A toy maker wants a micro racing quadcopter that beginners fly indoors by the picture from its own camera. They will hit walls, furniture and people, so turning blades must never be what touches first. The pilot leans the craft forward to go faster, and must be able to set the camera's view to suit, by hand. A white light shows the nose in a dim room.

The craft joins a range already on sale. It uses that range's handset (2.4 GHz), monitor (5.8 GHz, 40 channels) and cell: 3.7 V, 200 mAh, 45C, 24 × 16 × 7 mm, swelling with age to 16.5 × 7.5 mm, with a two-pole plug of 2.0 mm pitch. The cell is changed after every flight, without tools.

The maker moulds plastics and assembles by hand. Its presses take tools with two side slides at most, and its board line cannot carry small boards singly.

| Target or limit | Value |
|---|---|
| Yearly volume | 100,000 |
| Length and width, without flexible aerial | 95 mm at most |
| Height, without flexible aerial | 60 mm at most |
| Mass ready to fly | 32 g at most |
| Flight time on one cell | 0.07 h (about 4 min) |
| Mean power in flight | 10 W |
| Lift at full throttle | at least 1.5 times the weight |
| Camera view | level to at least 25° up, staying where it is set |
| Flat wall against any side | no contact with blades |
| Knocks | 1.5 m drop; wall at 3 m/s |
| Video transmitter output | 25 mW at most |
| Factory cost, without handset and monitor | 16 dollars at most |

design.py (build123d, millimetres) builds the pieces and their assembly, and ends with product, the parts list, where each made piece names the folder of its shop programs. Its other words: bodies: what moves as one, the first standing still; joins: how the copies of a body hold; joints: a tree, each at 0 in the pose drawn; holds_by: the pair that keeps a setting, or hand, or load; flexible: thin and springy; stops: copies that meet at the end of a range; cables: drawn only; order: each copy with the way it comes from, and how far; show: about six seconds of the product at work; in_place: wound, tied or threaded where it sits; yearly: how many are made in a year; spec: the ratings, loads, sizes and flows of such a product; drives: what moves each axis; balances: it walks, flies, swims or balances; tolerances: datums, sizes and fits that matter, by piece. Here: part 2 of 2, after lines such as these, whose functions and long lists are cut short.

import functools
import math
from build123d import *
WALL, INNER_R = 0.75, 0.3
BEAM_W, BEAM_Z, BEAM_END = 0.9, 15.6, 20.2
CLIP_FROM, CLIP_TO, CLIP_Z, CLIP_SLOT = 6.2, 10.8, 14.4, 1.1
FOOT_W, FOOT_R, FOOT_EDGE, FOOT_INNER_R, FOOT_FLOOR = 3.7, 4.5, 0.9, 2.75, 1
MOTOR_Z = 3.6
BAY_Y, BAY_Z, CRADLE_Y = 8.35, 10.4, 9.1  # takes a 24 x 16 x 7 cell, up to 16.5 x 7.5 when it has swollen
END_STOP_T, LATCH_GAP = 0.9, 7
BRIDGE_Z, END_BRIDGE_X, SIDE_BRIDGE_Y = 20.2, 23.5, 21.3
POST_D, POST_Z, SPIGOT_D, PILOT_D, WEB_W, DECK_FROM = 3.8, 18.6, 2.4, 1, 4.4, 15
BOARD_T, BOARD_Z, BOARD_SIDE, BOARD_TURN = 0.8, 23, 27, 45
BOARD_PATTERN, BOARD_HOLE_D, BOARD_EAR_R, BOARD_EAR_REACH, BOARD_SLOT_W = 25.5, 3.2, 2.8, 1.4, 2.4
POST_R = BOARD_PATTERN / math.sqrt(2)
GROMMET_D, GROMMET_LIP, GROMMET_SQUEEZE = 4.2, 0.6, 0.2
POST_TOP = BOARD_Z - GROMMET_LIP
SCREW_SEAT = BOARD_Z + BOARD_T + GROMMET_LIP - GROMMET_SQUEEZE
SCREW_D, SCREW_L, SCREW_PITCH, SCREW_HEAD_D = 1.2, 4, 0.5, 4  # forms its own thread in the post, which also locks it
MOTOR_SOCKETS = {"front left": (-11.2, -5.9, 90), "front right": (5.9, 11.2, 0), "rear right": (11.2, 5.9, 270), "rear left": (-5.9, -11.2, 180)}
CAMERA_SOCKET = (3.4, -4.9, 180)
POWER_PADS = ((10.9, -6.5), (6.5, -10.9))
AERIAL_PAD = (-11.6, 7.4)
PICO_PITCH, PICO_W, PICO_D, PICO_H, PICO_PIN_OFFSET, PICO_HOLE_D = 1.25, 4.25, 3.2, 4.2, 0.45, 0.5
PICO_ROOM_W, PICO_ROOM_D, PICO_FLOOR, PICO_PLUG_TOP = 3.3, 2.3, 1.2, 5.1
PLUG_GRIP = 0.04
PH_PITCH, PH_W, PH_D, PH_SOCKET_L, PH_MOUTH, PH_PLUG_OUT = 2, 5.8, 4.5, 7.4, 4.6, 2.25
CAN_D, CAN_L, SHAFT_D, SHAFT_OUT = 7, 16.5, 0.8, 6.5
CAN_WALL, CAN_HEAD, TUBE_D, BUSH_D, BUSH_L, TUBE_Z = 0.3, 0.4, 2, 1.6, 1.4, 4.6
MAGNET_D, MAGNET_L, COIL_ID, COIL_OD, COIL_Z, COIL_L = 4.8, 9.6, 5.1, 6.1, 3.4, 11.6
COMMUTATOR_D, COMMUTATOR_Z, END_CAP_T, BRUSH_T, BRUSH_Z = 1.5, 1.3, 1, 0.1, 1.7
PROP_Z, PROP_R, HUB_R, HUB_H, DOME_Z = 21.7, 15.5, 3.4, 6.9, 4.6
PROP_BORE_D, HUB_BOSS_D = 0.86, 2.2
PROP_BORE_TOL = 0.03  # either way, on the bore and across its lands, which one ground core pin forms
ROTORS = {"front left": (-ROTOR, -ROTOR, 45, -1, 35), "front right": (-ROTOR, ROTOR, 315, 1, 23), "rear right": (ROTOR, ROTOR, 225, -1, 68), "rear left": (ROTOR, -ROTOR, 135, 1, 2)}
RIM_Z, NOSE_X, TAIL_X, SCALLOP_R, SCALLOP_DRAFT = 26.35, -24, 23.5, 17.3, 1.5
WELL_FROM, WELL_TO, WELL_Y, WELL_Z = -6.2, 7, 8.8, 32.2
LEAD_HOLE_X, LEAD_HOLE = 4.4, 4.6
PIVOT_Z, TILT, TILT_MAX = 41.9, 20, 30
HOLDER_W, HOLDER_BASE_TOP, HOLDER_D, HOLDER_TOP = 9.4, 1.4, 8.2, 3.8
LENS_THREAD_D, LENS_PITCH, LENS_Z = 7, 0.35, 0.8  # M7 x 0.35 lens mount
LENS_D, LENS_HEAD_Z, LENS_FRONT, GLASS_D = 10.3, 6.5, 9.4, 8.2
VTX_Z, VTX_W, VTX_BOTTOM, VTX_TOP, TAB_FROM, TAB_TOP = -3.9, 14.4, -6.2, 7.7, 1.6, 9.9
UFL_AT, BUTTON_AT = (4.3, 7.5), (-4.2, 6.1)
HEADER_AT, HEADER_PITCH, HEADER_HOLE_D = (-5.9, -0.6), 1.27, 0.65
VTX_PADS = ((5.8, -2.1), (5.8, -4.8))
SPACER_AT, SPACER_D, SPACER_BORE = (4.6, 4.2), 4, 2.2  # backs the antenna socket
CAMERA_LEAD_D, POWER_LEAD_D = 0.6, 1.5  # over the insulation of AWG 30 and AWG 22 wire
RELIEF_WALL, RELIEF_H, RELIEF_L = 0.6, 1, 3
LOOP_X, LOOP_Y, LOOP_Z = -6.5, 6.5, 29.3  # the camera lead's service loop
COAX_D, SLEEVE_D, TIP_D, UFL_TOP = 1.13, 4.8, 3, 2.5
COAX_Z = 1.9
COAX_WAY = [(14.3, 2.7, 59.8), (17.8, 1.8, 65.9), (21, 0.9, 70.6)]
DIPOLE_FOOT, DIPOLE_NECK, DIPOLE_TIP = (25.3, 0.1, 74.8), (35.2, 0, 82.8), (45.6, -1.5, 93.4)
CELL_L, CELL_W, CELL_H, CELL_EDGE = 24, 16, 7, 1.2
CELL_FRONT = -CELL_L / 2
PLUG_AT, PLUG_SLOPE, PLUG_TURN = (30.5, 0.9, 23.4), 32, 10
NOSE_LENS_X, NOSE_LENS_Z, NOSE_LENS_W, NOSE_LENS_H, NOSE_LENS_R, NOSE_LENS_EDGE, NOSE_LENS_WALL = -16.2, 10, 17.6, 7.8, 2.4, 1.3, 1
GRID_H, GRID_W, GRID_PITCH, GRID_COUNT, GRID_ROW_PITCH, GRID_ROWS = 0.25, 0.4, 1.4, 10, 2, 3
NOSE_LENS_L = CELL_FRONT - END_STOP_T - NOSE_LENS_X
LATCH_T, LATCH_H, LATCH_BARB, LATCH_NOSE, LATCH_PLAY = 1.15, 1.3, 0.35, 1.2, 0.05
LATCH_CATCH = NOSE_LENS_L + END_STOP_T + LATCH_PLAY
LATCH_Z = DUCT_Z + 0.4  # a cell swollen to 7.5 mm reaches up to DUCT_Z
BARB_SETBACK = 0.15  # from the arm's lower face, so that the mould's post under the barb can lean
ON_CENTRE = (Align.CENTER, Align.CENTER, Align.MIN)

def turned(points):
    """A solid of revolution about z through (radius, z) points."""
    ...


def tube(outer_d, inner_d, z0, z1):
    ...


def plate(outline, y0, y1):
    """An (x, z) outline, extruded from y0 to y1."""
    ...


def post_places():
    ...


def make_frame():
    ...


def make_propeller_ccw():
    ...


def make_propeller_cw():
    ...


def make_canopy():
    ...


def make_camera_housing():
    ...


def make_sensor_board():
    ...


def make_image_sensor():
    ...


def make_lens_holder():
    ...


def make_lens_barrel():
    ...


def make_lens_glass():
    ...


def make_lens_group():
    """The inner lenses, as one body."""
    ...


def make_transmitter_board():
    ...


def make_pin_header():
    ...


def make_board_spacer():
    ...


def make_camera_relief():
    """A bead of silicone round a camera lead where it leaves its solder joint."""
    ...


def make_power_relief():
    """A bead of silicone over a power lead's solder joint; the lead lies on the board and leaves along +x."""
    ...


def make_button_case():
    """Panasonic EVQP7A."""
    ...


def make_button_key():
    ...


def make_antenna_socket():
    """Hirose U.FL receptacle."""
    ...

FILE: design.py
def make_antenna_plug():
    """Hirose U.FL plug; its crimp points along +y."""
    with BuildPart() as plug:
        add(turned([(1 - PLUG_GRIP / 2, 0.4), (1.3, 0.4), (1.3, 1.5), (1.05, 1.6), (1.05, UFL_TOP), (0, UFL_TOP), (0, 1.3), (1 - PLUG_GRIP / 2, 1.3)]))
        with Locations((0, 1.2, COAX_Z)):
            Box(2, 3, 2 * (UFL_TOP - COAX_Z))
        add(Pos(0, 0, COAX_Z) * Rot(X=-90) * turned([(0, 2.7), (0.55, 2.7), (0.55, 3.1), (0.8, 3.1), (0.8, 3.6), (0.65, 3.6), (0.65, 3.8), (0.8, 3.8), (0.8, 4.4), (0, 4.4)]))
    return plug.part


CAMERA = Location(Plane((0, 0, PIVOT_Z), x_dir=(0, -1, 0), z_dir=(-math.cos(math.radians(TILT)), 0, math.sin(math.radians(TILT)))))
TRANSMITTER = CAMERA * Pos(0, 0, VTX_Z) * Rot(Y=180)
ANTENNA_SOCKET = TRANSMITTER * Pos(*UFL_AT, BOARD_T)
DIPOLE = Location(Plane(DIPOLE_FOOT, z_dir=Vector(DIPOLE_NECK) - Vector(DIPOLE_FOOT)))
DIPOLE_L = (Vector(DIPOLE_NECK) - Vector(DIPOLE_FOOT)).length


def spot(place, x=0, y=0, z=0):
    """Where a point of a placed piece lies in the craft."""
    return (place * Pos(x, y, z)).position


def way(place, x=0, y=0, z=0):
    return (spot(place, x, y, z) - spot(place)).normalized()


def make_antenna_cable():
    start, heading = spot(ANTENNA_SOCKET, 0, 4.4, COAX_Z), way(ANTENNA_SOCKET, y=1)
    with BuildPart() as coax:
        with BuildLine() as path:
            Spline(start, *COAX_WAY, DIPOLE_FOOT, tangents=(heading, way(DIPOLE, z=1)))
            Line(DIPOLE_FOOT, spot(DIPOLE, z=DIPOLE_L - 1.8))
        with BuildSketch(Plane(start, z_dir=heading)):
            Circle(COAX_D / 2)
        sweep(path=path.line)
    return coax.part


def make_antenna_sleeve():
    """The dipole's lower half: a brass tube, soldered to the braid at its top."""
    r, top = SLEEVE_D / 2 - 0.4, DIPOLE_L - 1.8
    with BuildPart() as sleeve:
        add(turned([(r - 0.15, 0.4), (r, 0.4), (r, top), (COAX_D / 2, top), (COAX_D / 2, top - 0.3), (r - 0.15, top - 0.3)]))
    return sleeve.part


def make_antenna_boot():
    """Heat-shrink over the sleeve and the bare core."""
    r, top = SLEEVE_D / 2, DIPOLE_L - 1.8
    tip = spot(DIPOLE.inverse(), *DIPOLE_TIP)
    neck = Vector(0, 0, DIPOLE_L)
    with BuildPart() as boot:
        with BuildSketch(Plane.XZ):
            with BuildLine():
                Polyline((0, DIPOLE_L + 0.6), (0, top), (r - 0.4, top), (r - 0.4, 0.4), (1.2, 0.4), (1.2, 0), (r - 0.4, 0))
                RadiusArc((r - 0.4, 0), (r, 0.4), -0.4)
                Line((r, 0.4), (r, top))
                Spline((r, top), (TIP_D / 2 + 0.1, DIPOLE_L + 0.6), tangents=((0, 1), (-0.3, 1)))
                Line((TIP_D / 2 + 0.1, DIPOLE_L + 0.6), (0, DIPOLE_L + 0.6))
            make_face()
        revolve(axis=Axis.Z)
        with BuildSketch(Plane(neck, z_dir=tip - neck)):
            Circle(TIP_D / 2)
        extrude(amount=(tip - neck).length)
        with BuildSketch(Plane(tip, z_dir=neck - tip)):
            Circle(TIP_D / 2 - 0.5)
        extrude(amount=1.5, mode=Mode.SUBTRACT)
    return boot.part


# ---------------------------------------------------------------- Motor

def make_motor_can():
    r = CAN_D / 2
    with BuildPart() as can:
        Cylinder(r, CAN_L, align=ON_CENTRE)
        fillet(can.edges().sort_by(Axis.Z)[-1], 0.35)
        add(tube(CAN_D - 2 * CAN_WALL, 0, 0, CAN_L - CAN_HEAD), mode=Mode.SUBTRACT)
        add(tube(TUBE_D, BUSH_D, TUBE_Z, CAN_L))
        add(tube(BUSH_D, 0, TUBE_Z, CAN_L), mode=Mode.SUBTRACT)
        with Locations((0, 0, CAN_L - CAN_HEAD)), PolarLocations(r - 1, 2, start_angle=150):
            Cylinder(0.35, CAN_HEAD, align=ON_CENTRE, mode=Mode.SUBTRACT)
        with PolarLocations(r, 2):
            Box(1, 0.7, 0.9, align=ON_CENTRE, mode=Mode.SUBTRACT)
    return can.part


def make_motor_bush():
    with BuildPart() as bush:
        add(tube(BUSH_D, SHAFT_D + 0.03, 0, BUSH_L))
    return bush.part


def make_motor_magnet():
    with BuildPart() as magnet:
        add(tube(MAGNET_D, TUBE_D, TUBE_Z, TUBE_Z + MAGNET_L))
    return magnet.part


def make_motor_cap(hand):
    r = CAN_D / 2 - CAN_WALL
    with BuildPart() as cap:
        add(turned([(0, -0.3), (FOOT_INNER_R - 0.2, -0.3), (FOOT_INNER_R - 0.2, 0), (r, 0), (r, END_CAP_T), (1, END_CAP_T), (1, END_CAP_T - 0.3), (0, END_CAP_T - 0.3)]))
        with Locations((0, 0, END_CAP_T)), PolarLocations(0, 2), Locations((2.2, hand * (COMMUTATOR_D / 2 + BRUSH_T + 0.45))):
            Box(0.9, 0.9, 1.6, align=ON_CENTRE)
    return cap.part


def make_motor_brush(hand):
    """A leaf that trails on the commutator, so each motor runs one way only; hand is 1 for anticlockwise."""
    with BuildPart() as brush:
        with Locations((0.9, hand * (COMMUTATOR_D + BRUSH_T) / 2, BRUSH_Z)):
            Box(3.5, BRUSH_T, 0.7, align=ON_CENTRE)
    return brush.part


def make_motor_shaft():
    with BuildPart() as shaft:
        add(tube(SHAFT_D, 0, END_CAP_T - 0.28, CAN_L + SHAFT_OUT))
        chamfer(shaft.edges().filter_by(GeomType.CIRCLE), 0.12)
    return shaft.part


def make_motor_commutator():
    with BuildPart() as commutator:
        add(tube(COMMUTATOR_D, SHAFT_D, COMMUTATOR_Z, COIL_Z))
        add(tube(COIL_ID, SHAFT_D, COIL_Z, COIL_Z + 0.8))
        add(tube(1.4, SHAFT_D, COIL_Z + 0.8, TUBE_Z - 0.1))
    return commutator.part


def make_motor_winding():
    with BuildPart() as winding:
        add(tube(COIL_OD, COIL_ID, COIL_Z, COIL_Z + COIL_L))
    return winding.part


# ---------------------------------------------------------------- Flight board, plugs and cell

def socket_place(x, y, turn, under=False):
    """A PicoBlade socket on the flight board, in the board's frame; its pins lie toward the socket's -y."""
    return Pos(x, y, 0) * Rot(Z=turn) * Rot(Y=180) if under else Pos(x, y, BOARD_T) * Rot(Z=turn)


def socket_pins(place):
    return [spot(place, side * PICO_PITCH / 2, -PICO_PIN_OFFSET) for side in (-1, 1)]


def make_flight_board():
    """The grommets slip sideways into forks at its corners, which stay 1 mm clear of the frame."""
    places = [socket_place(*at, under=True) for at in MOTOR_SOCKETS.values()] + [socket_place(*CAMERA_SOCKET)]
    with BuildPart() as board:
        with BuildSketch() as outline:
            Rectangle(BOARD_SIDE, BOARD_SIDE)
            with GridLocations(BOARD_PATTERN, BOARD_PATTERN, 2, 2):
                Circle(BOARD_EAR_R)
            fillet([v for v in outline.vertices() if abs(max(abs(v.X), abs(v.Y)) - BOARD_SIDE / 2) < 1e-6 and min(abs(v.X), abs(v.Y)) < BOARD_PATTERN / 2], 1)
            with GridLocations(BOARD_PATTERN, BOARD_PATTERN, 2, 2):
                Circle(BOARD_HOLE_D / 2, mode=Mode.SUBTRACT)
            Rectangle(2 * (POST_R + BOARD_EAR_REACH), 2 * (POST_R + BOARD_EAR_REACH), rotation=BOARD_TURN, mode=Mode.INTERSECT)
            with PolarLocations(POST_R + BOARD_EAR_REACH, 4, start_angle=BOARD_TURN):
                Rectangle(2 * BOARD_EAR_REACH, BOARD_SLOT_W, mode=Mode.SUBTRACT)
            with Locations(*[(pin.X, pin.Y) for place in places for pin in socket_pins(place)]):
                Circle(PICO_HOLE_D / 2, mode=Mode.SUBTRACT)
        extrude(amount=BOARD_T)
    return board.part


def make_grommet():
    """Drawn free; the screw's head squeezes it by GROMMET_SQUEEZE before it seats on the spigot."""
    bore, neck, lip = SPIGOT_D / 2, BOARD_HOLE_D / 2, GROMMET_D / 2
    top = BOARD_T + 2 * GROMMET_LIP
    with BuildPart() as grommet:
        add(turned([(bore, 0), (lip, 0), (lip, GROMMET_LIP), (neck, GROMMET_LIP), (neck, top - GROMMET_LIP), (lip, top - GROMMET_LIP), (lip, top), (bore, top)]))
    return grommet.part


def make_screw():
    """A thread-forming screw with a washer head and a blunt end."""
    r, head = SCREW_D / 2, SCREW_HEAD_D / 2
    with BuildPart() as screw:
        add(turned([(0, -SCREW_L), (r - 0.2, -SCREW_L), (r, SCREW_PITCH - SCREW_L), (r, 0), (head, 0), (head, 0.3), (1.15, 0.35), (1.15, 0.7), (0.8, 1), (0, 1)]))
        with Locations((0, 0, 0.4)), PolarLocations(0, 2, angular_range=180):
            Box(1.3, 0.3, 0.6, align=ON_CENTRE, mode=Mode.SUBTRACT)
    return screw.part


def make_lead_socket():
    with BuildPart() as socket:
        Box(PICO_W, PICO_D, PICO_H, align=ON_CENTRE)
        with Locations((0, 0, PICO_FLOOR)):
            Box(PICO_ROOM_W, PICO_ROOM_D, PICO_H, align=ON_CENTRE, mode=Mode.SUBTRACT)
            with Locations((0, PICO_D / 2, 0)):
                Box(1.4, 1.2, PICO_H, align=ON_CENTRE, mode=Mode.SUBTRACT)
        with Locations((0, -PICO_PIN_OFFSET, -BOARD_T - 0.6)), GridLocations(PICO_PITCH, 0, 2, 1):
            Box(0.32, 0.32, BOARD_T + PICO_FLOOR + 2.6, align=ON_CENTRE)
    return socket.part


def make_lead_plug():
    with BuildPart() as plug:
        with Locations((0, 0, PICO_FLOOR)):
            Box(PICO_ROOM_W + PLUG_GRIP, PICO_ROOM_D + PLUG_GRIP, PICO_PLUG_TOP - PICO_FLOOR, align=ON_CENTRE)
            with Locations((0, PICO_ROOM_D / 2, 0)):
                Box(1.3, 0.8, PICO_PLUG_TOP - PICO_FLOOR, align=ON_CENTRE)
            with Locations((0, -PICO_PIN_OFFSET, 0)), GridLocations(PICO_PITCH, 0, 2, 1):
                Box(0.32, 0.32, 2.2, align=ON_CENTRE, mode=Mode.SUBTRACT)
        with Locations((0, 0, PICO_H + 0.1)):
            Box(PICO_W, PICO_ROOM_D + PLUG_GRIP, PICO_PLUG_TOP - PICO_H - 0.1, align=ON_CENTRE)
    return plug.part


def make_power_socket():
    with BuildPart() as socket:
        Box(PH_W - 0.8, PH_D - 0.8, PH_SOCKET_L, align=ON_CENTRE)
        with Locations((0, 0, PH_SOCKET_L - PH_MOUTH - 0.6)):
            Box(PH_W, PH_D, PH_MOUTH + 0.6, align=ON_CENTRE)
        with Locations((0, 0, PH_SOCKET_L - PH_MOUTH)):
            Box(PH_W - 1, PH_D - 1, PH_MOUTH, align=ON_CENTRE, mode=Mode.SUBTRACT)
            with Locations((0, PH_D / 2, 0)):
                Box(1.2, 1.2, PH_MOUTH, align=ON_CENTRE, mode=Mode.SUBTRACT)
        with Locations((0, PH_D / 2 - 0.4, 0.7)), GridLocations(PH_PITCH, 0, 2, 1):
            Box(1, 1, 1.5, align=ON_CENTRE, mode=Mode.SUBTRACT)
    return socket.part


def make_power_plug():
    with BuildPart() as plug:
        Box(PH_W - 1 + PLUG_GRIP, PH_D - 1 + PLUG_GRIP, PH_MOUTH + PH_PLUG_OUT, align=ON_CENTRE)
        with Locations((0, PH_D / 2 - 0.5, 0)):
            Box(1.1, 1, PH_MOUTH + PH_PLUG_OUT, align=ON_CENTRE)
        with Locations((0, 0, PH_MOUTH + PH_PLUG_OUT - 0.8)):
            Box(PH_W, PH_D, 0.8, align=ON_CENTRE)
        # A window for each contact's lance, and the groove behind it
        with Locations((0, 0.5 - PH_D / 2, 0)), GridLocations(PH_PITCH, 0, 2, 1):
            with Locations((0, 0, 0.8)):
                Box(1, 1.2, 1.6, align=ON_CENTRE, mode=Mode.SUBTRACT)
            with Locations((0, 0, 2.8)):
                Box(0.7, 0.6, PH_MOUTH - 1.8, align=ON_CENTRE, mode=Mode.SUBTRACT)
    return plug.part


def make_cell():
    with BuildPart() as cell:
        with BuildSketch(Plane.YZ), Locations((0, CELL_H / 2)):
            RectangleRounded(CELL_W, CELL_H, CELL_EDGE)
        extrude(amount=CELL_L)
        fillet(cell.faces().filter_by(Axis.X).edges(), 2 * INNER_R)
    return cell.part


def nose_lens_room():
    """The lens's hollow, open at the top for the headlamp."""
    with BuildPart() as room:
        with BuildSketch(Plane.XY.offset(NOSE_LENS_WALL)), Locations((0, NOSE_LENS_WALL + NOSE_LENS_H)):
            RectangleRounded(NOSE_LENS_W - 2 * NOSE_LENS_WALL, 2 * NOSE_LENS_H, NOSE_LENS_R - NOSE_LENS_WALL)
        extrude(amount=NOSE_LENS_L - NOSE_LENS_WALL)
        fillet(room.edges().group_by(Axis.Z)[0], INNER_R)
    return room.part


def nose_latch():
    """An arm from the top of the lens's face, through the gap in the end stop, with a barb behind it."""
    outer, catch, low = LATCH_GAP / 2 - LATCH_PLAY, LATCH_CATCH, LATCH_Z - NOSE_LENS_Z
    inner, end = outer - LATCH_T, catch + LATCH_NOSE
    with BuildPart() as arm:
        add(plate([(inner - 0.05, 0), (outer, 0), (outer, catch), (outer + LATCH_BARB, catch), (outer + LATCH_BARB, catch + 0.15), (outer - 0.1, end), (inner + 0.02, end)], low, low + LATCH_H))
        add(plate([(outer, catch), (outer + LATCH_BARB, catch), (outer + LATCH_BARB, end), (outer, end)], low, low + BARB_SETBACK), mode=Mode.SUBTRACT)
        add(plate([(inner - 0.05, 0), (outer, 0), (outer, NOSE_LENS_WALL), (inner - 0.03, NOSE_LENS_WALL)], NOSE_LENS_H, low))
    return arm.part


@functools.cache
def make_nose_lens():
    """It lies against the cradle's end stop, and spreads the headlamp's light."""
    with BuildPart() as lens:
        with BuildSketch(Plane.XY.offset(NOSE_LENS_L)), Locations((0, NOSE_LENS_H)):
            RectangleRounded(NOSE_LENS_W + 0.1, 2 * NOSE_LENS_H + 0.1, NOSE_LENS_R)
        with BuildSketch(), Locations((0, NOSE_LENS_H)):
            RectangleRounded(NOSE_LENS_W, 2 * NOSE_LENS_H, NOSE_LENS_R)
        loft()
        fillet(lens.edges().group_by(Axis.Z)[0], NOSE_LENS_EDGE)
        split(bisect_by=Plane.XZ.offset(-NOSE_LENS_H))
        add(nose_lens_room(), mode=Mode.SUBTRACT)
        add([nose_latch(), nose_latch().mirror(Plane.YZ)])
        with BuildSketch(), Locations((0, (NOSE_LENS_EDGE + NOSE_LENS_H) / 2)):
            with GridLocations(GRID_PITCH, 0, GRID_COUNT, 1):
                Rectangle(GRID_W, NOSE_LENS_H - NOSE_LENS_EDGE - GRID_W)
            with GridLocations(0, GRID_ROW_PITCH, 1, GRID_ROWS):
                Rectangle(GRID_PITCH * GRID_COUNT, GRID_W)
        extrude(amount=-GRID_H)
    return lens.part


# ---------------------------------------------------------------- Places

HOLDERS = [Pos(x, y) * Rot(Z=turn) for x, y, turn, *_ in ROTORS.values()]
CW_MOTORS, CCW_MOTORS = ([holder * Pos(0, 0, MOTOR_Z) for holder, rotor in zip(HOLDERS, ROTORS.values()) if rotor[3] == hand] for hand in (-1, 1))
PROPELLERS = [Pos(x, y, PROP_Z) * Rot(Z=angle) for x, y, *_, angle in ROTORS.values()]
BOARD = Pos(0, 0, BOARD_Z) * Rot(Z=BOARD_TURN)
SOCKETS = [BOARD * socket_place(*at, under=True) for at in MOTOR_SOCKETS.values()] + [BOARD * socket_place(*CAMERA_SOCKET)]
POWER_SOCKET = Pos(PLUG_AT) * Rot(Z=PLUG_TURN) * Rot(Y=90 + PLUG_SLOPE) * Rot(Z=90)
POWER_PLUG = POWER_SOCKET * Pos(0, 0, PH_SOCKET_L - PH_MOUTH)
NOSE_LENS = Location(Plane((NOSE_LENS_X, 0, NOSE_LENS_Z), x_dir=(0, 1, 0), z_dir=(1, 0, 0)))


# ---------------------------------------------------------------- Leads

def knot(point, heading, body="frame"):
    return [body, [round(v, 2) for v in Vector(point)], [round(v, 3) for v in Vector(heading).normalized()]]


def plug_end(socket, side):
    return spot(socket, side * PICO_PITCH / 2, -PICO_PIN_OFFSET, PICO_PLUG_TOP)


def motor_leads(holder, socket, hand):
    """Out under the can, up beside the holder, through the clip on the main strut, and up into the plug under the board."""
    clip_y, run_z = hand * (BEAM_W + CLIP_SLOT) / 2, 16.1
    poles = zip((plug_end(socket, -1), plug_end(socket, 1)), ("white", "black") if hand > 0 else ("red", "blue"))
    leads = []
    for side, (end, colour) in zip((-1, 1), sorted(poles, key=lambda pole: spot(holder.inverse(), *pole[0]).Y)):
        y, inward = clip_y + side * 0.26, way(holder, 1, 0.8 * hand)
        bends = [((0.3, side * 0.5, MOTOR_Z - 0.3), (0, 0, -1)), ((2.2, side * 0.5, FOOT_FLOOR + 0.45), (1, 0, 0)), ((4.1, side * 0.5, MOTOR_Z - 0.3), (0, 0, 1)),
                 ((4.8, y, run_z - 1.7), (0, 0, 1)), ((6.5, y, run_z), (1, 0, 0)), ((14, y, run_z), (1, 0, 0))]
        through = [knot(spot(holder, *point), way(holder, *heading)) for point, heading in bends]
        through += [knot(Vector(end.X, end.Y, run_z) - inward * 1.8, inward), knot(end, (0, 0, 1))]
        leads.append({"d": 0.5, "finish": colour + " plastic", "through": through})
    return leads


def bends(corners, lead_d):
    """Knots along a lead that runs through the corners, each of them bent at three diameters."""
    corners, knots = [Vector(corner) for corner in corners], []
    for before, corner, after in zip(corners, corners[1:], corners[2:]):
        into, out = (corner - before).normalized(), (after - corner).normalized()
        run = 3.1 * lead_d * math.tan(math.radians(into.get_angle(out)) / 2)
        knots += [knot(corner - into * run, into), knot(corner + out * run, out)]
    return [knot(corners[0], corners[1] - corners[0]), *knots, knot(corners[-1], corners[-1] - corners[-2])]


def camera_lead(pad, side, colour):
    """From the transmitter's back, in a bow for the tilt, through the well's floor, and once round under it to the flight board.
    The loop lets the canopy be lifted 40 mm, or laid aside, while the plug is worked."""
    end, apart = plug_end(SOCKETS[4], side), side * 0.7 * CAMERA_LEAD_D
    hole = Vector(LEAD_HOLE_X - apart, 0, WELL_Z)
    x, y, high = LOOP_X + apart, LOOP_Y - apart, WELL_Z - WALL - CAMERA_LEAD_D
    loop = [hole, (hole.X, hole.Y, LOOP_Z), (hole.X - 0.75 * y, y, LOOP_Z), (x, y, LOOP_Z), (x, -y, LOOP_Z), (end.X + y + end.Y, -y, high), (end.X, end.Y, high), end]
    return {"d": CAMERA_LEAD_D, "finish": colour + " plastic", "through": [
        *[knot(spot(TRANSMITTER, *pad, BOARD_T + z), way(TRANSMITTER, z=1), "camera") for z in (0, RELIEF_H)],
        knot(spot(TRANSMITTER, pad[0] - 2.1, pad[1] + 0.2, BOARD_T + RELIEF_H + 2), way(TRANSMITTER, -1), "camera"), *bends(loop, CAMERA_LEAD_D)]}


def power_leads(pad, side, colour):
    """Flat from the board through the rear notch to the socket, and from the plug round and forward to the cell's tail."""
    start, slope, across = spot(BOARD, *pad, BOARD_T + POWER_LEAD_D / 2), way(POWER_SOCKET, z=1), side * PH_PITCH / 2
    into, out = spot(POWER_SOCKET, across), spot(POWER_PLUG, across, 0, PH_MOUTH + PH_PLUG_OUT)
    crest, turn = into - slope * (start.Z - into.Z) / -slope.Z, out + slope * 3.6
    to_socket = [start, (END_BRIDGE_X - 1.5, start.Y, start.Z), crest, into]
    tab = Vector(CELL_FRONT + CELL_L, across, BAY_Z + CELL_H / 2)
    to_cell = [out, turn, turn + Vector(-2, -0.4, -8), tab + Vector(9, 0, 0), tab]
    return [{"d": POWER_LEAD_D, "finish": colour + " silicone", "through": bends(corners, POWER_LEAD_D)} for corners in (to_socket, to_cell)]

def control_aerial():
    """A quarter wave for 2.4 GHz, 31 mm of wire laid round under the canopy."""
    start, z = spot(BOARD, *AERIAL_PAD, BOARD_T), RIM_Z + 1
    return {"d": 0.5, "finish": "grey plastic", "through": [knot(start, (0, 0, 1)), knot((-11, -5, z), (1, -0.9, 0)), knot((0, -10.5, z), (1, 0, 0)), knot((11, -6, z), (1, 0.7, 0))]}


if __name__ == "__main__":
    can, bush, magnet = make_motor_can(), make_motor_bush(), make_motor_magnet()
    shaft, commutator, winding = make_motor_shaft(), make_motor_commutator(), make_motor_winding()
    cw_cap, cw_brush, ccw_cap, ccw_brush = make_motor_cap(-1), make_motor_brush(-1), make_motor_cap(1), make_motor_brush(1)
    grommet, screw, lead_socket, lead_plug = make_grommet(), make_screw(), make_lead_socket(), make_lead_plug()
    assembly = Compound(children=[
        Location() * make_frame(),  # Frame-1
        *[place * can for place in CW_MOTORS],  # Motor can CW
        *[place * Pos(0, 0, z) * bush for place in CW_MOTORS for z in (TUBE_Z, CAN_L - BUSH_L)],  # Motor bush CW
        *[place * magnet for place in CW_MOTORS],  # Motor magnet CW
        *[place * cw_cap for place in CW_MOTORS],  # Motor end cap CW
        *[place * Rot(Z=turn) * cw_brush for place in CW_MOTORS for turn in (0, 180)],  # Motor brush CW
        *[place * shaft for place in CW_MOTORS],  # Motor shaft CW
        *[place * commutator for place in CW_MOTORS],  # Motor commutator CW
        *[place * winding for place in CW_MOTORS],  # Motor winding CW
        *[place * can for place in CCW_MOTORS],  # Motor can CCW
        *[place * Pos(0, 0, z) * bush for place in CCW_MOTORS for z in (TUBE_Z, CAN_L - BUSH_L)],  # Motor bush CCW
        *[place * magnet for place in CCW_MOTORS],  # Motor magnet CCW
        *[place * ccw_cap for place in CCW_MOTORS],  # Motor end cap CCW
        *[place * Rot(Z=turn) * ccw_brush for place in CCW_MOTORS for turn in (0, 180)],  # Motor brush CCW
        *[place * shaft for place in CCW_MOTORS],  # Motor shaft CCW
        *[place * commutator for place in CCW_MOTORS],  # Motor commutator CCW
        *[place * winding for place in CCW_MOTORS],  # Motor winding CCW
        PROPELLERS[0] * make_propeller_cw(),  # Front propeller CW-1
        PROPELLERS[1] * make_propeller_ccw(),  # Front propeller CCW-1
        PROPELLERS[2] * make_propeller_cw(),  # Rear propeller CW-1
        PROPELLERS[3] * make_propeller_ccw(),  # Rear propeller CCW-1
        BOARD * make_flight_board(),  # Flight board-1
        *[Pos(*place, POST_TOP) * grommet for place in post_places()],  # Grommet
        *[Pos(*place, SCREW_SEAT) * screw for place in post_places()],  # Board screw
        *[Pos(spot(BOARD, *pad, BOARD_T)) * make_power_relief() for pad in POWER_PADS],  # Power lead strain relief
        *[place * lead_socket for place in SOCKETS],  # Lead socket
        *[place * lead_plug for place in SOCKETS],  # Lead plug
        Location() * make_canopy(),  # Canopy-1
        CAMERA * make_camera_housing(),  # Camera housing-1
        CAMERA * make_sensor_board(),  # Sensor board-1
        CAMERA * make_image_sensor(),  # Image sensor-1
        CAMERA * make_lens_holder(),  # Lens holder-1
        CAMERA * make_lens_barrel(),  # Lens barrel-1
        CAMERA * make_lens_group(),  # Inner lenses-1
        CAMERA * make_lens_glass(),  # Front lens-1
        TRANSMITTER * make_transmitter_board(),  # Transmitter board-1
        TRANSMITTER * Pos(*HEADER_AT) * make_pin_header(),  # Pin header-1
        TRANSMITTER * Pos(*SPACER_AT) * make_board_spacer(),  # Board spacer-1
        *[TRANSMITTER * Pos(*pad, BOARD_T) * make_camera_relief() for pad in VTX_PADS],  # Camera lead strain relief
        TRANSMITTER * Pos(*BUTTON_AT, BOARD_T) * make_button_case(),  # Channel button-1
        TRANSMITTER * Pos(*BUTTON_AT, BOARD_T) * make_button_key(),  # Channel button key-1
        ANTENNA_SOCKET * make_antenna_socket(),  # Antenna socket-1
        ANTENNA_SOCKET * make_antenna_plug(),  # Antenna plug-1
        Location() * make_antenna_cable(),  # Antenna cable-1
        DIPOLE * make_antenna_sleeve(),  # Antenna sleeve-1
        DIPOLE * make_antenna_boot(),  # Antenna boot-1
        Pos(CELL_FRONT, 0, BAY_Z) * make_cell(),  # Cell-1
        NOSE_LENS * make_nose_lens(),  # Nose lens-1
        POWER_SOCKET * make_power_socket(),  # Power socket-1
        POWER_PLUG * make_power_plug(),  # Power plug-1
    ])

MOTORS = {hand: f"coreless motor 7 x 16 mm, 3.7 V, 15000 rpm/V, 0.8 mm shaft, {sense}" for hand, sense in (("CW", "clockwise, red and blue leads"), ("CCW", "anticlockwise, white and black leads"))}
# Material, finish and grams of a motor's parts; one motor weighs 2.6 g
MOTOR_PARTS = {"can": ("steel", "nickel", 0.98), "bush": ("sintered bronze", "bronze", 0.015), "magnet": ("neodymium", "nickel", 1.04), "end cap": ("PA6", "black plastic", 0.045),
               "brush": ("phosphor bronze", "brass", 0.002), "shaft": ("stainless steel 420", "stainless steel", 0.085), "commutator": ("copper", "brass", 0.04), "winding": ("copper", "copper", 0.38)}
CAMERA_MODULE = "CMOS camera module 800TVL, 3.3 V 90 mA, with M7 lens"
ANTENNA = "5.8 GHz sleeve dipole antenna on 1.13 mm coax with U.FL plug"
BUTTON = "Panasonic EVQP7A side-push tactile switch 12 V 50 mA"
SEALANT = "neutral-cure silicone sealant for electronics"
FOUR = range(1, 5)
PROPELLER_COPIES = ["Front propeller CW-1", "Front propeller CCW-1", "Rear propeller CW-1", "Rear propeller CCW-1"]
MODULE_COPIES = ["Sensor board-1", "Image sensor-1", "Lens holder-1", "Lens barrel-1", "Inner lenses-1", "Front lens-1"]
ANTENNA_COPIES = ["Antenna plug-1", "Antenna cable-1", "Antenna sleeve-1", "Antenna boot-1"]
BUTTON_COPIES = ["Channel button-1", "Channel button key-1"]
CAMERA_RELIEFS, POWER_RELIEFS = ([f"{lead} lead strain relief-{n}" for n in (1, 2)] for lead in ("Camera", "Power"))
UP, DOWN, BACK = [0, 0, 1], [0, 0, -1], [round(v, 4) for v in way(CAMERA, z=-1)]


def motor_part(part, n, each=1):
    """The copies of one part in the motor of rotor n; the odd rotors turn clockwise."""
    return [f"Motor {part} {'CW' if n % 2 else 'CCW'}-{(n - 1) // 2 * each + k}" for k in range(1, each + 1)]


def rotor_copies(n):
    return [*motor_part("shaft", n), *motor_part("commutator", n), *motor_part("winding", n)]


def motor_copies(n):
    return [*motor_part("can", n), *motor_part("magnet", n), *motor_part("end cap", n), *motor_part("bush", n, 2), *motor_part("brush", n, 2), *rotor_copies(n)]


product = {
    "name": "Ducted micro FPV quadcopter",
    "yearly": 100000,
    "pieces": {
        "Frame": {"folder": "frame", "material": "PP", "finish": "black plastic"},
        "Canopy": {"folder": "canopy", "material": "PP", "finish": "#1c1c1e plastic"},
        "Camera housing": {"folder": "camera_housing", "material": "ABS", "finish": "#1c1c1e plastic"},
        "Front propeller CW": {"folder": "propeller_cw", "material": "PA6", "finish": "white plastic"},
        "Front propeller CCW": {"folder": "propeller_ccw", "material": "PA6", "finish": "white plastic"},
        "Rear propeller CW": {"folder": "propeller_cw", "material": "PA6", "finish": "black plastic"},
        "Rear propeller CCW": {"folder": "propeller_ccw", "material": "PA6", "finish": "black plastic"},
        "Nose lens": {"folder": "nose_lens", "material": "PC", "finish": "clear"},
        "Flight board": {"folder": "flight_board", "material": "FR4", "finish": "black plastic"},
        "Transmitter board": {"folder": "transmitter_board", "material": "FR4", "finish": "black plastic"},
        **{f"Motor {part} {hand}": {"bought": motor, "material": material, "finish": finish, "grams": grams} for hand, motor in MOTORS.items() for part, (material, finish, grams) in MOTOR_PARTS.items()},
        "Grommet": {"bought": "silicone damping grommet 2.4 x 3.2 x 4.2 for a 0.8 mm board", "material": "silicone", "finish": "black rubber", "grams": 0.016},
        "Board screw": {"bought": "washer-head tapping screw for plastics 1.2 x 4, 4 mm head, cross recess", "material": "steel", "finish": "zinc steel", "grams": 0.08,
                        "threads": [{"male": True, "d": SCREW_D, "pitch": -SCREW_PITCH, "from": [0, 0, 0], "to": [0, 0, -SCREW_L]}]},
        "Lead socket": {"bought": "Molex PicoBlade 53047-0210 header, 2 poles, 1.25 mm", "material": "PA6", "finish": "white plastic", "grams": 0.05},
        "Lead plug": {"bought": "Molex PicoBlade 51021-0200 plug, 2 poles, 1.25 mm", "material": "PA6", "finish": "white plastic", "grams": 0.03},
        "Sensor board": {"bought": CAMERA_MODULE, "material": "FR4", "finish": "black plastic", "grams": 0.3},
        "Image sensor": {"bought": CAMERA_MODULE, "material": "glass", "finish": "#30284a plastic", "grams": 0.05},
        "Lens holder": {"bought": CAMERA_MODULE, "material": "PC", "finish": "black plastic", "grams": 0.14,
                        "threads": [{"male": False, "d": LENS_THREAD_D, "pitch": LENS_PITCH, "from": [0, 0, LENS_Z - 0.3], "to": [0, 0, HOLDER_TOP]}]},
        "Lens barrel": {"bought": CAMERA_MODULE, "material": "PC", "finish": "black plastic", "grams": 0.42,
                        "threads": [{"male": True, "d": LENS_THREAD_D, "pitch": LENS_PITCH, "from": [0, 0, LENS_Z], "to": [0, 0, LENS_HEAD_Z - 0.6]}]},
        "Inner lenses": {"bought": CAMERA_MODULE, "material": "acrylic", "finish": "#3c5a58 plastic", "grams": 0.05},
        "Front lens": {"bought": CAMERA_MODULE, "material": "glass", "finish": "clear", "grams": 0.1},
        "Pin header": {"bought": "pin header 1 x 3, 1.27 mm, with 2 mm spacer", "material": "brass", "finish": "black plastic", "grams": 0.035},
        "Board spacer": {"bought": "nylon spacer 4 x 2.2 x 2", "material": "PA6", "finish": "black plastic", "grams": 0.02},
        "Camera lead strain relief": {"bought": SEALANT, "material": "silicone", "finish": "black rubber", "grams": 0.003},
        "Power lead strain relief": {"bought": SEALANT, "material": "silicone", "finish": "black rubber", "grams": 0.012},
        "Channel button": {"bought": BUTTON, "material": "stainless steel 304", "finish": "nickel", "grams": 0.04},
        "Channel button key": {"bought": BUTTON, "material": "PA6", "finish": "dark grey plastic", "grams": 0.005},
        "Antenna socket": {"bought": "Hirose U.FL-R-SMT-1 receptacle", "material": "brass", "finish": "brass", "grams": 0.016},
        "Antenna plug": {"bought": ANTENNA, "material": "brass", "finish": "#d8bf8a brass", "grams": 0.05},
        "Antenna cable": {"bought": ANTENNA, "material": "copper", "finish": "black plastic", "grams": 0.12, "flexible": True},
        "Antenna sleeve": {"bought": ANTENNA, "material": "brass", "finish": "brass", "grams": 0.19},
        "Antenna boot": {"bought": ANTENNA, "material": "polyolefin", "finish": "#262426 rubber", "grams": 0.14},
        "Cell": {"bought": "LiPo pouch cell 3.7 V 200 mAh 45C, 24 x 16 x 7, with protection circuit", "material": "aluminium laminate pouch", "finish": "aluminium", "grams": 5.2},
        "Power socket": {"bought": "PH wire-to-wire socket with solid pins, 2 poles, 2.0 mm, for AWG 22", "material": "PA6", "finish": "white plastic", "grams": 0.14},
        "Power plug": {"bought": "JST PHR-2 plug, 2 poles, 2.0 mm", "material": "PA6", "finish": "white plastic", "grams": 0.1},
    },
    "tolerances": {f"{end} propeller {hand}": {"features": [{"at": [0, 0, HUB_H / 2], "d": PROP_BORE_D, "size": [-PROP_BORE_TOL, PROP_BORE_TOL]}]} for end in ("Front", "Rear") for hand in MOTORS},
    "bodies": {
        "frame": ["Frame-1"],
        **{f"{name} rotor": [*rotor_copies(n), PROPELLER_COPIES[n - 1]] for n, name in zip(FOUR, ROTORS)},
        "camera": ["Camera housing-1", *MODULE_COPIES, "Transmitter board-1", "Pin header-1", "Board spacer-1", *CAMERA_RELIEFS, *BUTTON_COPIES, "Antenna socket-1", *ANTENNA_COPIES],
    },
    "joins": [
        *[[*motor_part("can", n), "Frame-1", "press"] for n in FOUR],
        *[[PROPELLER_COPIES[n - 1], *motor_part("shaft", n), "press"] for n in FOUR],
        *[[f"Lead socket-{n}", "Flight board-1", "solder"] for n in range(1, 6)],
        *[[f"Lead plug-{n}", f"Lead socket-{n}", "press"] for n in range(1, 6)],  # plugged by hand, held by the contacts' springs
        ["Canopy-1", "Frame-1", "snap"],
        ["Camera housing-1", "Canopy-1", "snap"],  # the ears spring over the pins, and the pins still turn
        ["Sensor board-1", "Camera housing-1", "glue"],
        ["Sensor board-1", "Camera housing-1", "snap"],
        ["Lens barrel-1", "Lens holder-1", "glue"],  # screwed to focus, then locked with a drop of varnish
        ["Front lens-1", "Lens barrel-1", "glue"],
        ["Pin header-1", "Sensor board-1", "solder"],
        ["Pin header-1", "Transmitter board-1", "solder"],
        ["Board spacer-1", "Sensor board-1", "glue"],
        ["Board spacer-1", "Transmitter board-1", "glue"],
        *[[bead, "Transmitter board-1", "glue"] for bead in CAMERA_RELIEFS],
        *[[bead, "Flight board-1", "glue"] for bead in POWER_RELIEFS],
        ["Channel button-1", "Transmitter board-1", "solder"],
        ["Antenna socket-1", "Transmitter board-1", "solder"],
        ["Antenna plug-1", "Antenna socket-1", "press"],  # snaps on by hand, and can swivel
        ["Nose lens-1", "Frame-1", "snap"],
        ["Cell-1", "Frame-1", "snap"],  # slides in by hand from the tail, past the catch, and comes out again to be charged
        ["Power plug-1", "Power socket-1", "press"],  # plugged by hand; the pair hangs on its four leads
    ],
    "joints": [
        *[{"name": f"{name} rotor", "type": "hinge", "on": "frame", "moves": f"{name} rotor", "at": [x, y, PROP_Z], "axis": [0, 0, hand]} for name, (x, y, _, hand, _) in ROTORS.items()],
        {"name": "camera tilt", "type": "hinge", "on": "frame", "moves": "camera", "at": [0, 0, PIVOT_Z], "axis": [0, 1, 0], "range": [-TILT, TILT_MAX - TILT], "holds_by": ["Camera housing-1", "Canopy-1"]},
    ],
    "stops": [{"joint": "camera tilt", "at": end, "between": ["Camera housing-1", "Canopy-1"]} for end in (-TILT, TILT_MAX - TILT)],
    # Direct drive, 0.64 mN m an ampere: 0.8 A lasting, 1.9 A while speeding up, 50,000 rpm unloaded. The ratings are estimates
    # A hover takes 21,000 rpm and 0.44 mN m. With 1 ohm in a winding and 0.11 ohm in cell, plug and leads, full throttle gives
    # 28,000 rpm at 1.2 A and 52 g of lift in all from 3.7 V, and 30,000 rpm at 1.45 A and 59 g from a fresh cell.
    "drives": [{"joint": f"{name} rotor", "by": [*motor_part("can", n), *motor_part("shaft", n)], "rated": 0.0005, "peak": 0.0012, "speed": 300000} for n, name in zip(FOUR, ROTORS)],
    "balances": True,  # it flies
    # VBAT, 3.7 V from the cell, which gives 9 A: power plug, AWG 22 leads, flight board J1 and J2. Pulling the plug is the hard stop.
    #   Motors, 0.7 A each in a hover: low-side MOSFETs Q1 to Q4 with diodes D1 to D4, sockets J3 to J6, the four pairs of motor leads.
    #     Shunts R16 to R19 let the controller hold each to 1.9 A and switch all four off when one is blocked for 0.3 s. Two are clockwise motors, two anticlockwise.
    #   Headlamp D7, 12 mA.
    # 3.0 V, 30 mA, from U4 on the flight board: controller U1, inertial sensor U2 (I2C), receiver U3 (SPI) with its wire aerial, lamps D5 and D6.
    # 3.3 V, 0.3 A, from the buck-boost converter U5 on the flight board, down to 2.4 V of VBAT: socket J7, the camera lead, transmitter J1 and J2;
    #   there video transmitter U2 with the dipole on J4, channel controller U3 with button SW1 and lamp D1, and the camera through header J3.
    "cables": [
        *[lead for holder, socket, rotor in zip(HOLDERS, SOCKETS, ROTORS.values()) for lead in motor_leads(holder, socket, rotor[3])],
        camera_lead(VTX_PADS[0], -1, "red"), camera_lead(VTX_PADS[1], 1, "black"),
        *power_leads(POWER_PADS[0], 1, "red"), *power_leads(POWER_PADS[1], -1, "black"),
        control_aerial(),
    ],
    "order": [
        {"put": ["Frame-1"]},
        *[{"put": motor_copies(n), "from": UP, "travel": 30} for n in FOUR],
        {"put": ["Nose lens-1"], "from": [-1, 0, 0], "travel": 30},
        {"group": "flight controller", "steps": [
            {"put": ["Flight board-1"]},
            {"put": [f"Lead socket-{n}" for n in FOUR], "from": DOWN, "travel": 8},
            {"put": ["Lead socket-5"], "from": UP, "travel": 8},
            {"put": POWER_RELIEFS, "in_place": "poured"},
            {"put": [f"Grommet-{n}" for n in FOUR], "from": UP, "travel": 6}]},
        {"put": ["@flight controller"], "from": UP, "travel": 20},
        {"put": [f"Board screw-{n}" for n in FOUR], "from": UP, "travel": 12},
        {"put": [f"Lead plug-{n}" for n in FOUR], "from": DOWN, "travel": 25},
        {"put": ["Power socket-1"], "from": UP, "travel": 15},  # comes with the flight board, on its leads
        {"group": "video unit", "steps": [
            {"put": MODULE_COPIES},
            {"put": ["Pin header-1", "Board spacer-1"], "from": BACK, "travel": 8},
            {"group": "transmitter", "steps": [
                {"put": ["Transmitter board-1"]},
                {"put": BUTTON_COPIES, "from": BACK, "travel": 5},
                {"put": ["Antenna socket-1"], "from": BACK, "travel": 5},
                {"put": CAMERA_RELIEFS, "in_place": "poured"}]},
            {"put": ["@transmitter"], "from": BACK, "travel": 8}]},
        {"group": "camera", "steps": [
            {"put": ["Camera housing-1"]},
            {"put": ["@video unit"], "from": BACK, "travel": 20},
            {"put": ANTENNA_COPIES, "from": BACK, "travel": 6}]},
        {"group": "top", "steps": [{"put": ["Canopy-1"]}, {"put": ["@camera"], "from": UP, "travel": 20}]},
        {"put": ["Lead plug-5"], "from": UP, "travel": 10},  # on the camera's lead, while the canopy is held aside on the lead's loop
        {"put": ["@top"], "from": UP, "travel": 15},
        {"put": PROPELLER_COPIES, "from": UP, "travel": 12},
        {"put": ["Cell-1"], "from": [1, 0, 0], "travel": 55},  # its leads and plug trail behind it
        {"put": ["Power plug-1"], "from": [round(v, 4) for v in way(POWER_SOCKET, z=1)], "travel": 8},  # comes with the cell, on its leads
    ],
    "show": [
        {"move": {"camera tilt": -TILT}, "seconds": 0.8},
        {"move": {"camera tilt": TILT_MAX - TILT}, "seconds": 1},
        {"light": True, "move": {"camera tilt": 0, **{f"{name} rotor": 360 for name in ROTORS}}, "seconds": 1.2},
        {"move": {f"{name} rotor": 3600 for name in ROTORS}, "seconds": 3, "steady": True},
    ],
    "spec": {"grams": 29, "volts": 3.7, "watts": 10, "run_hours": 0.07},
}
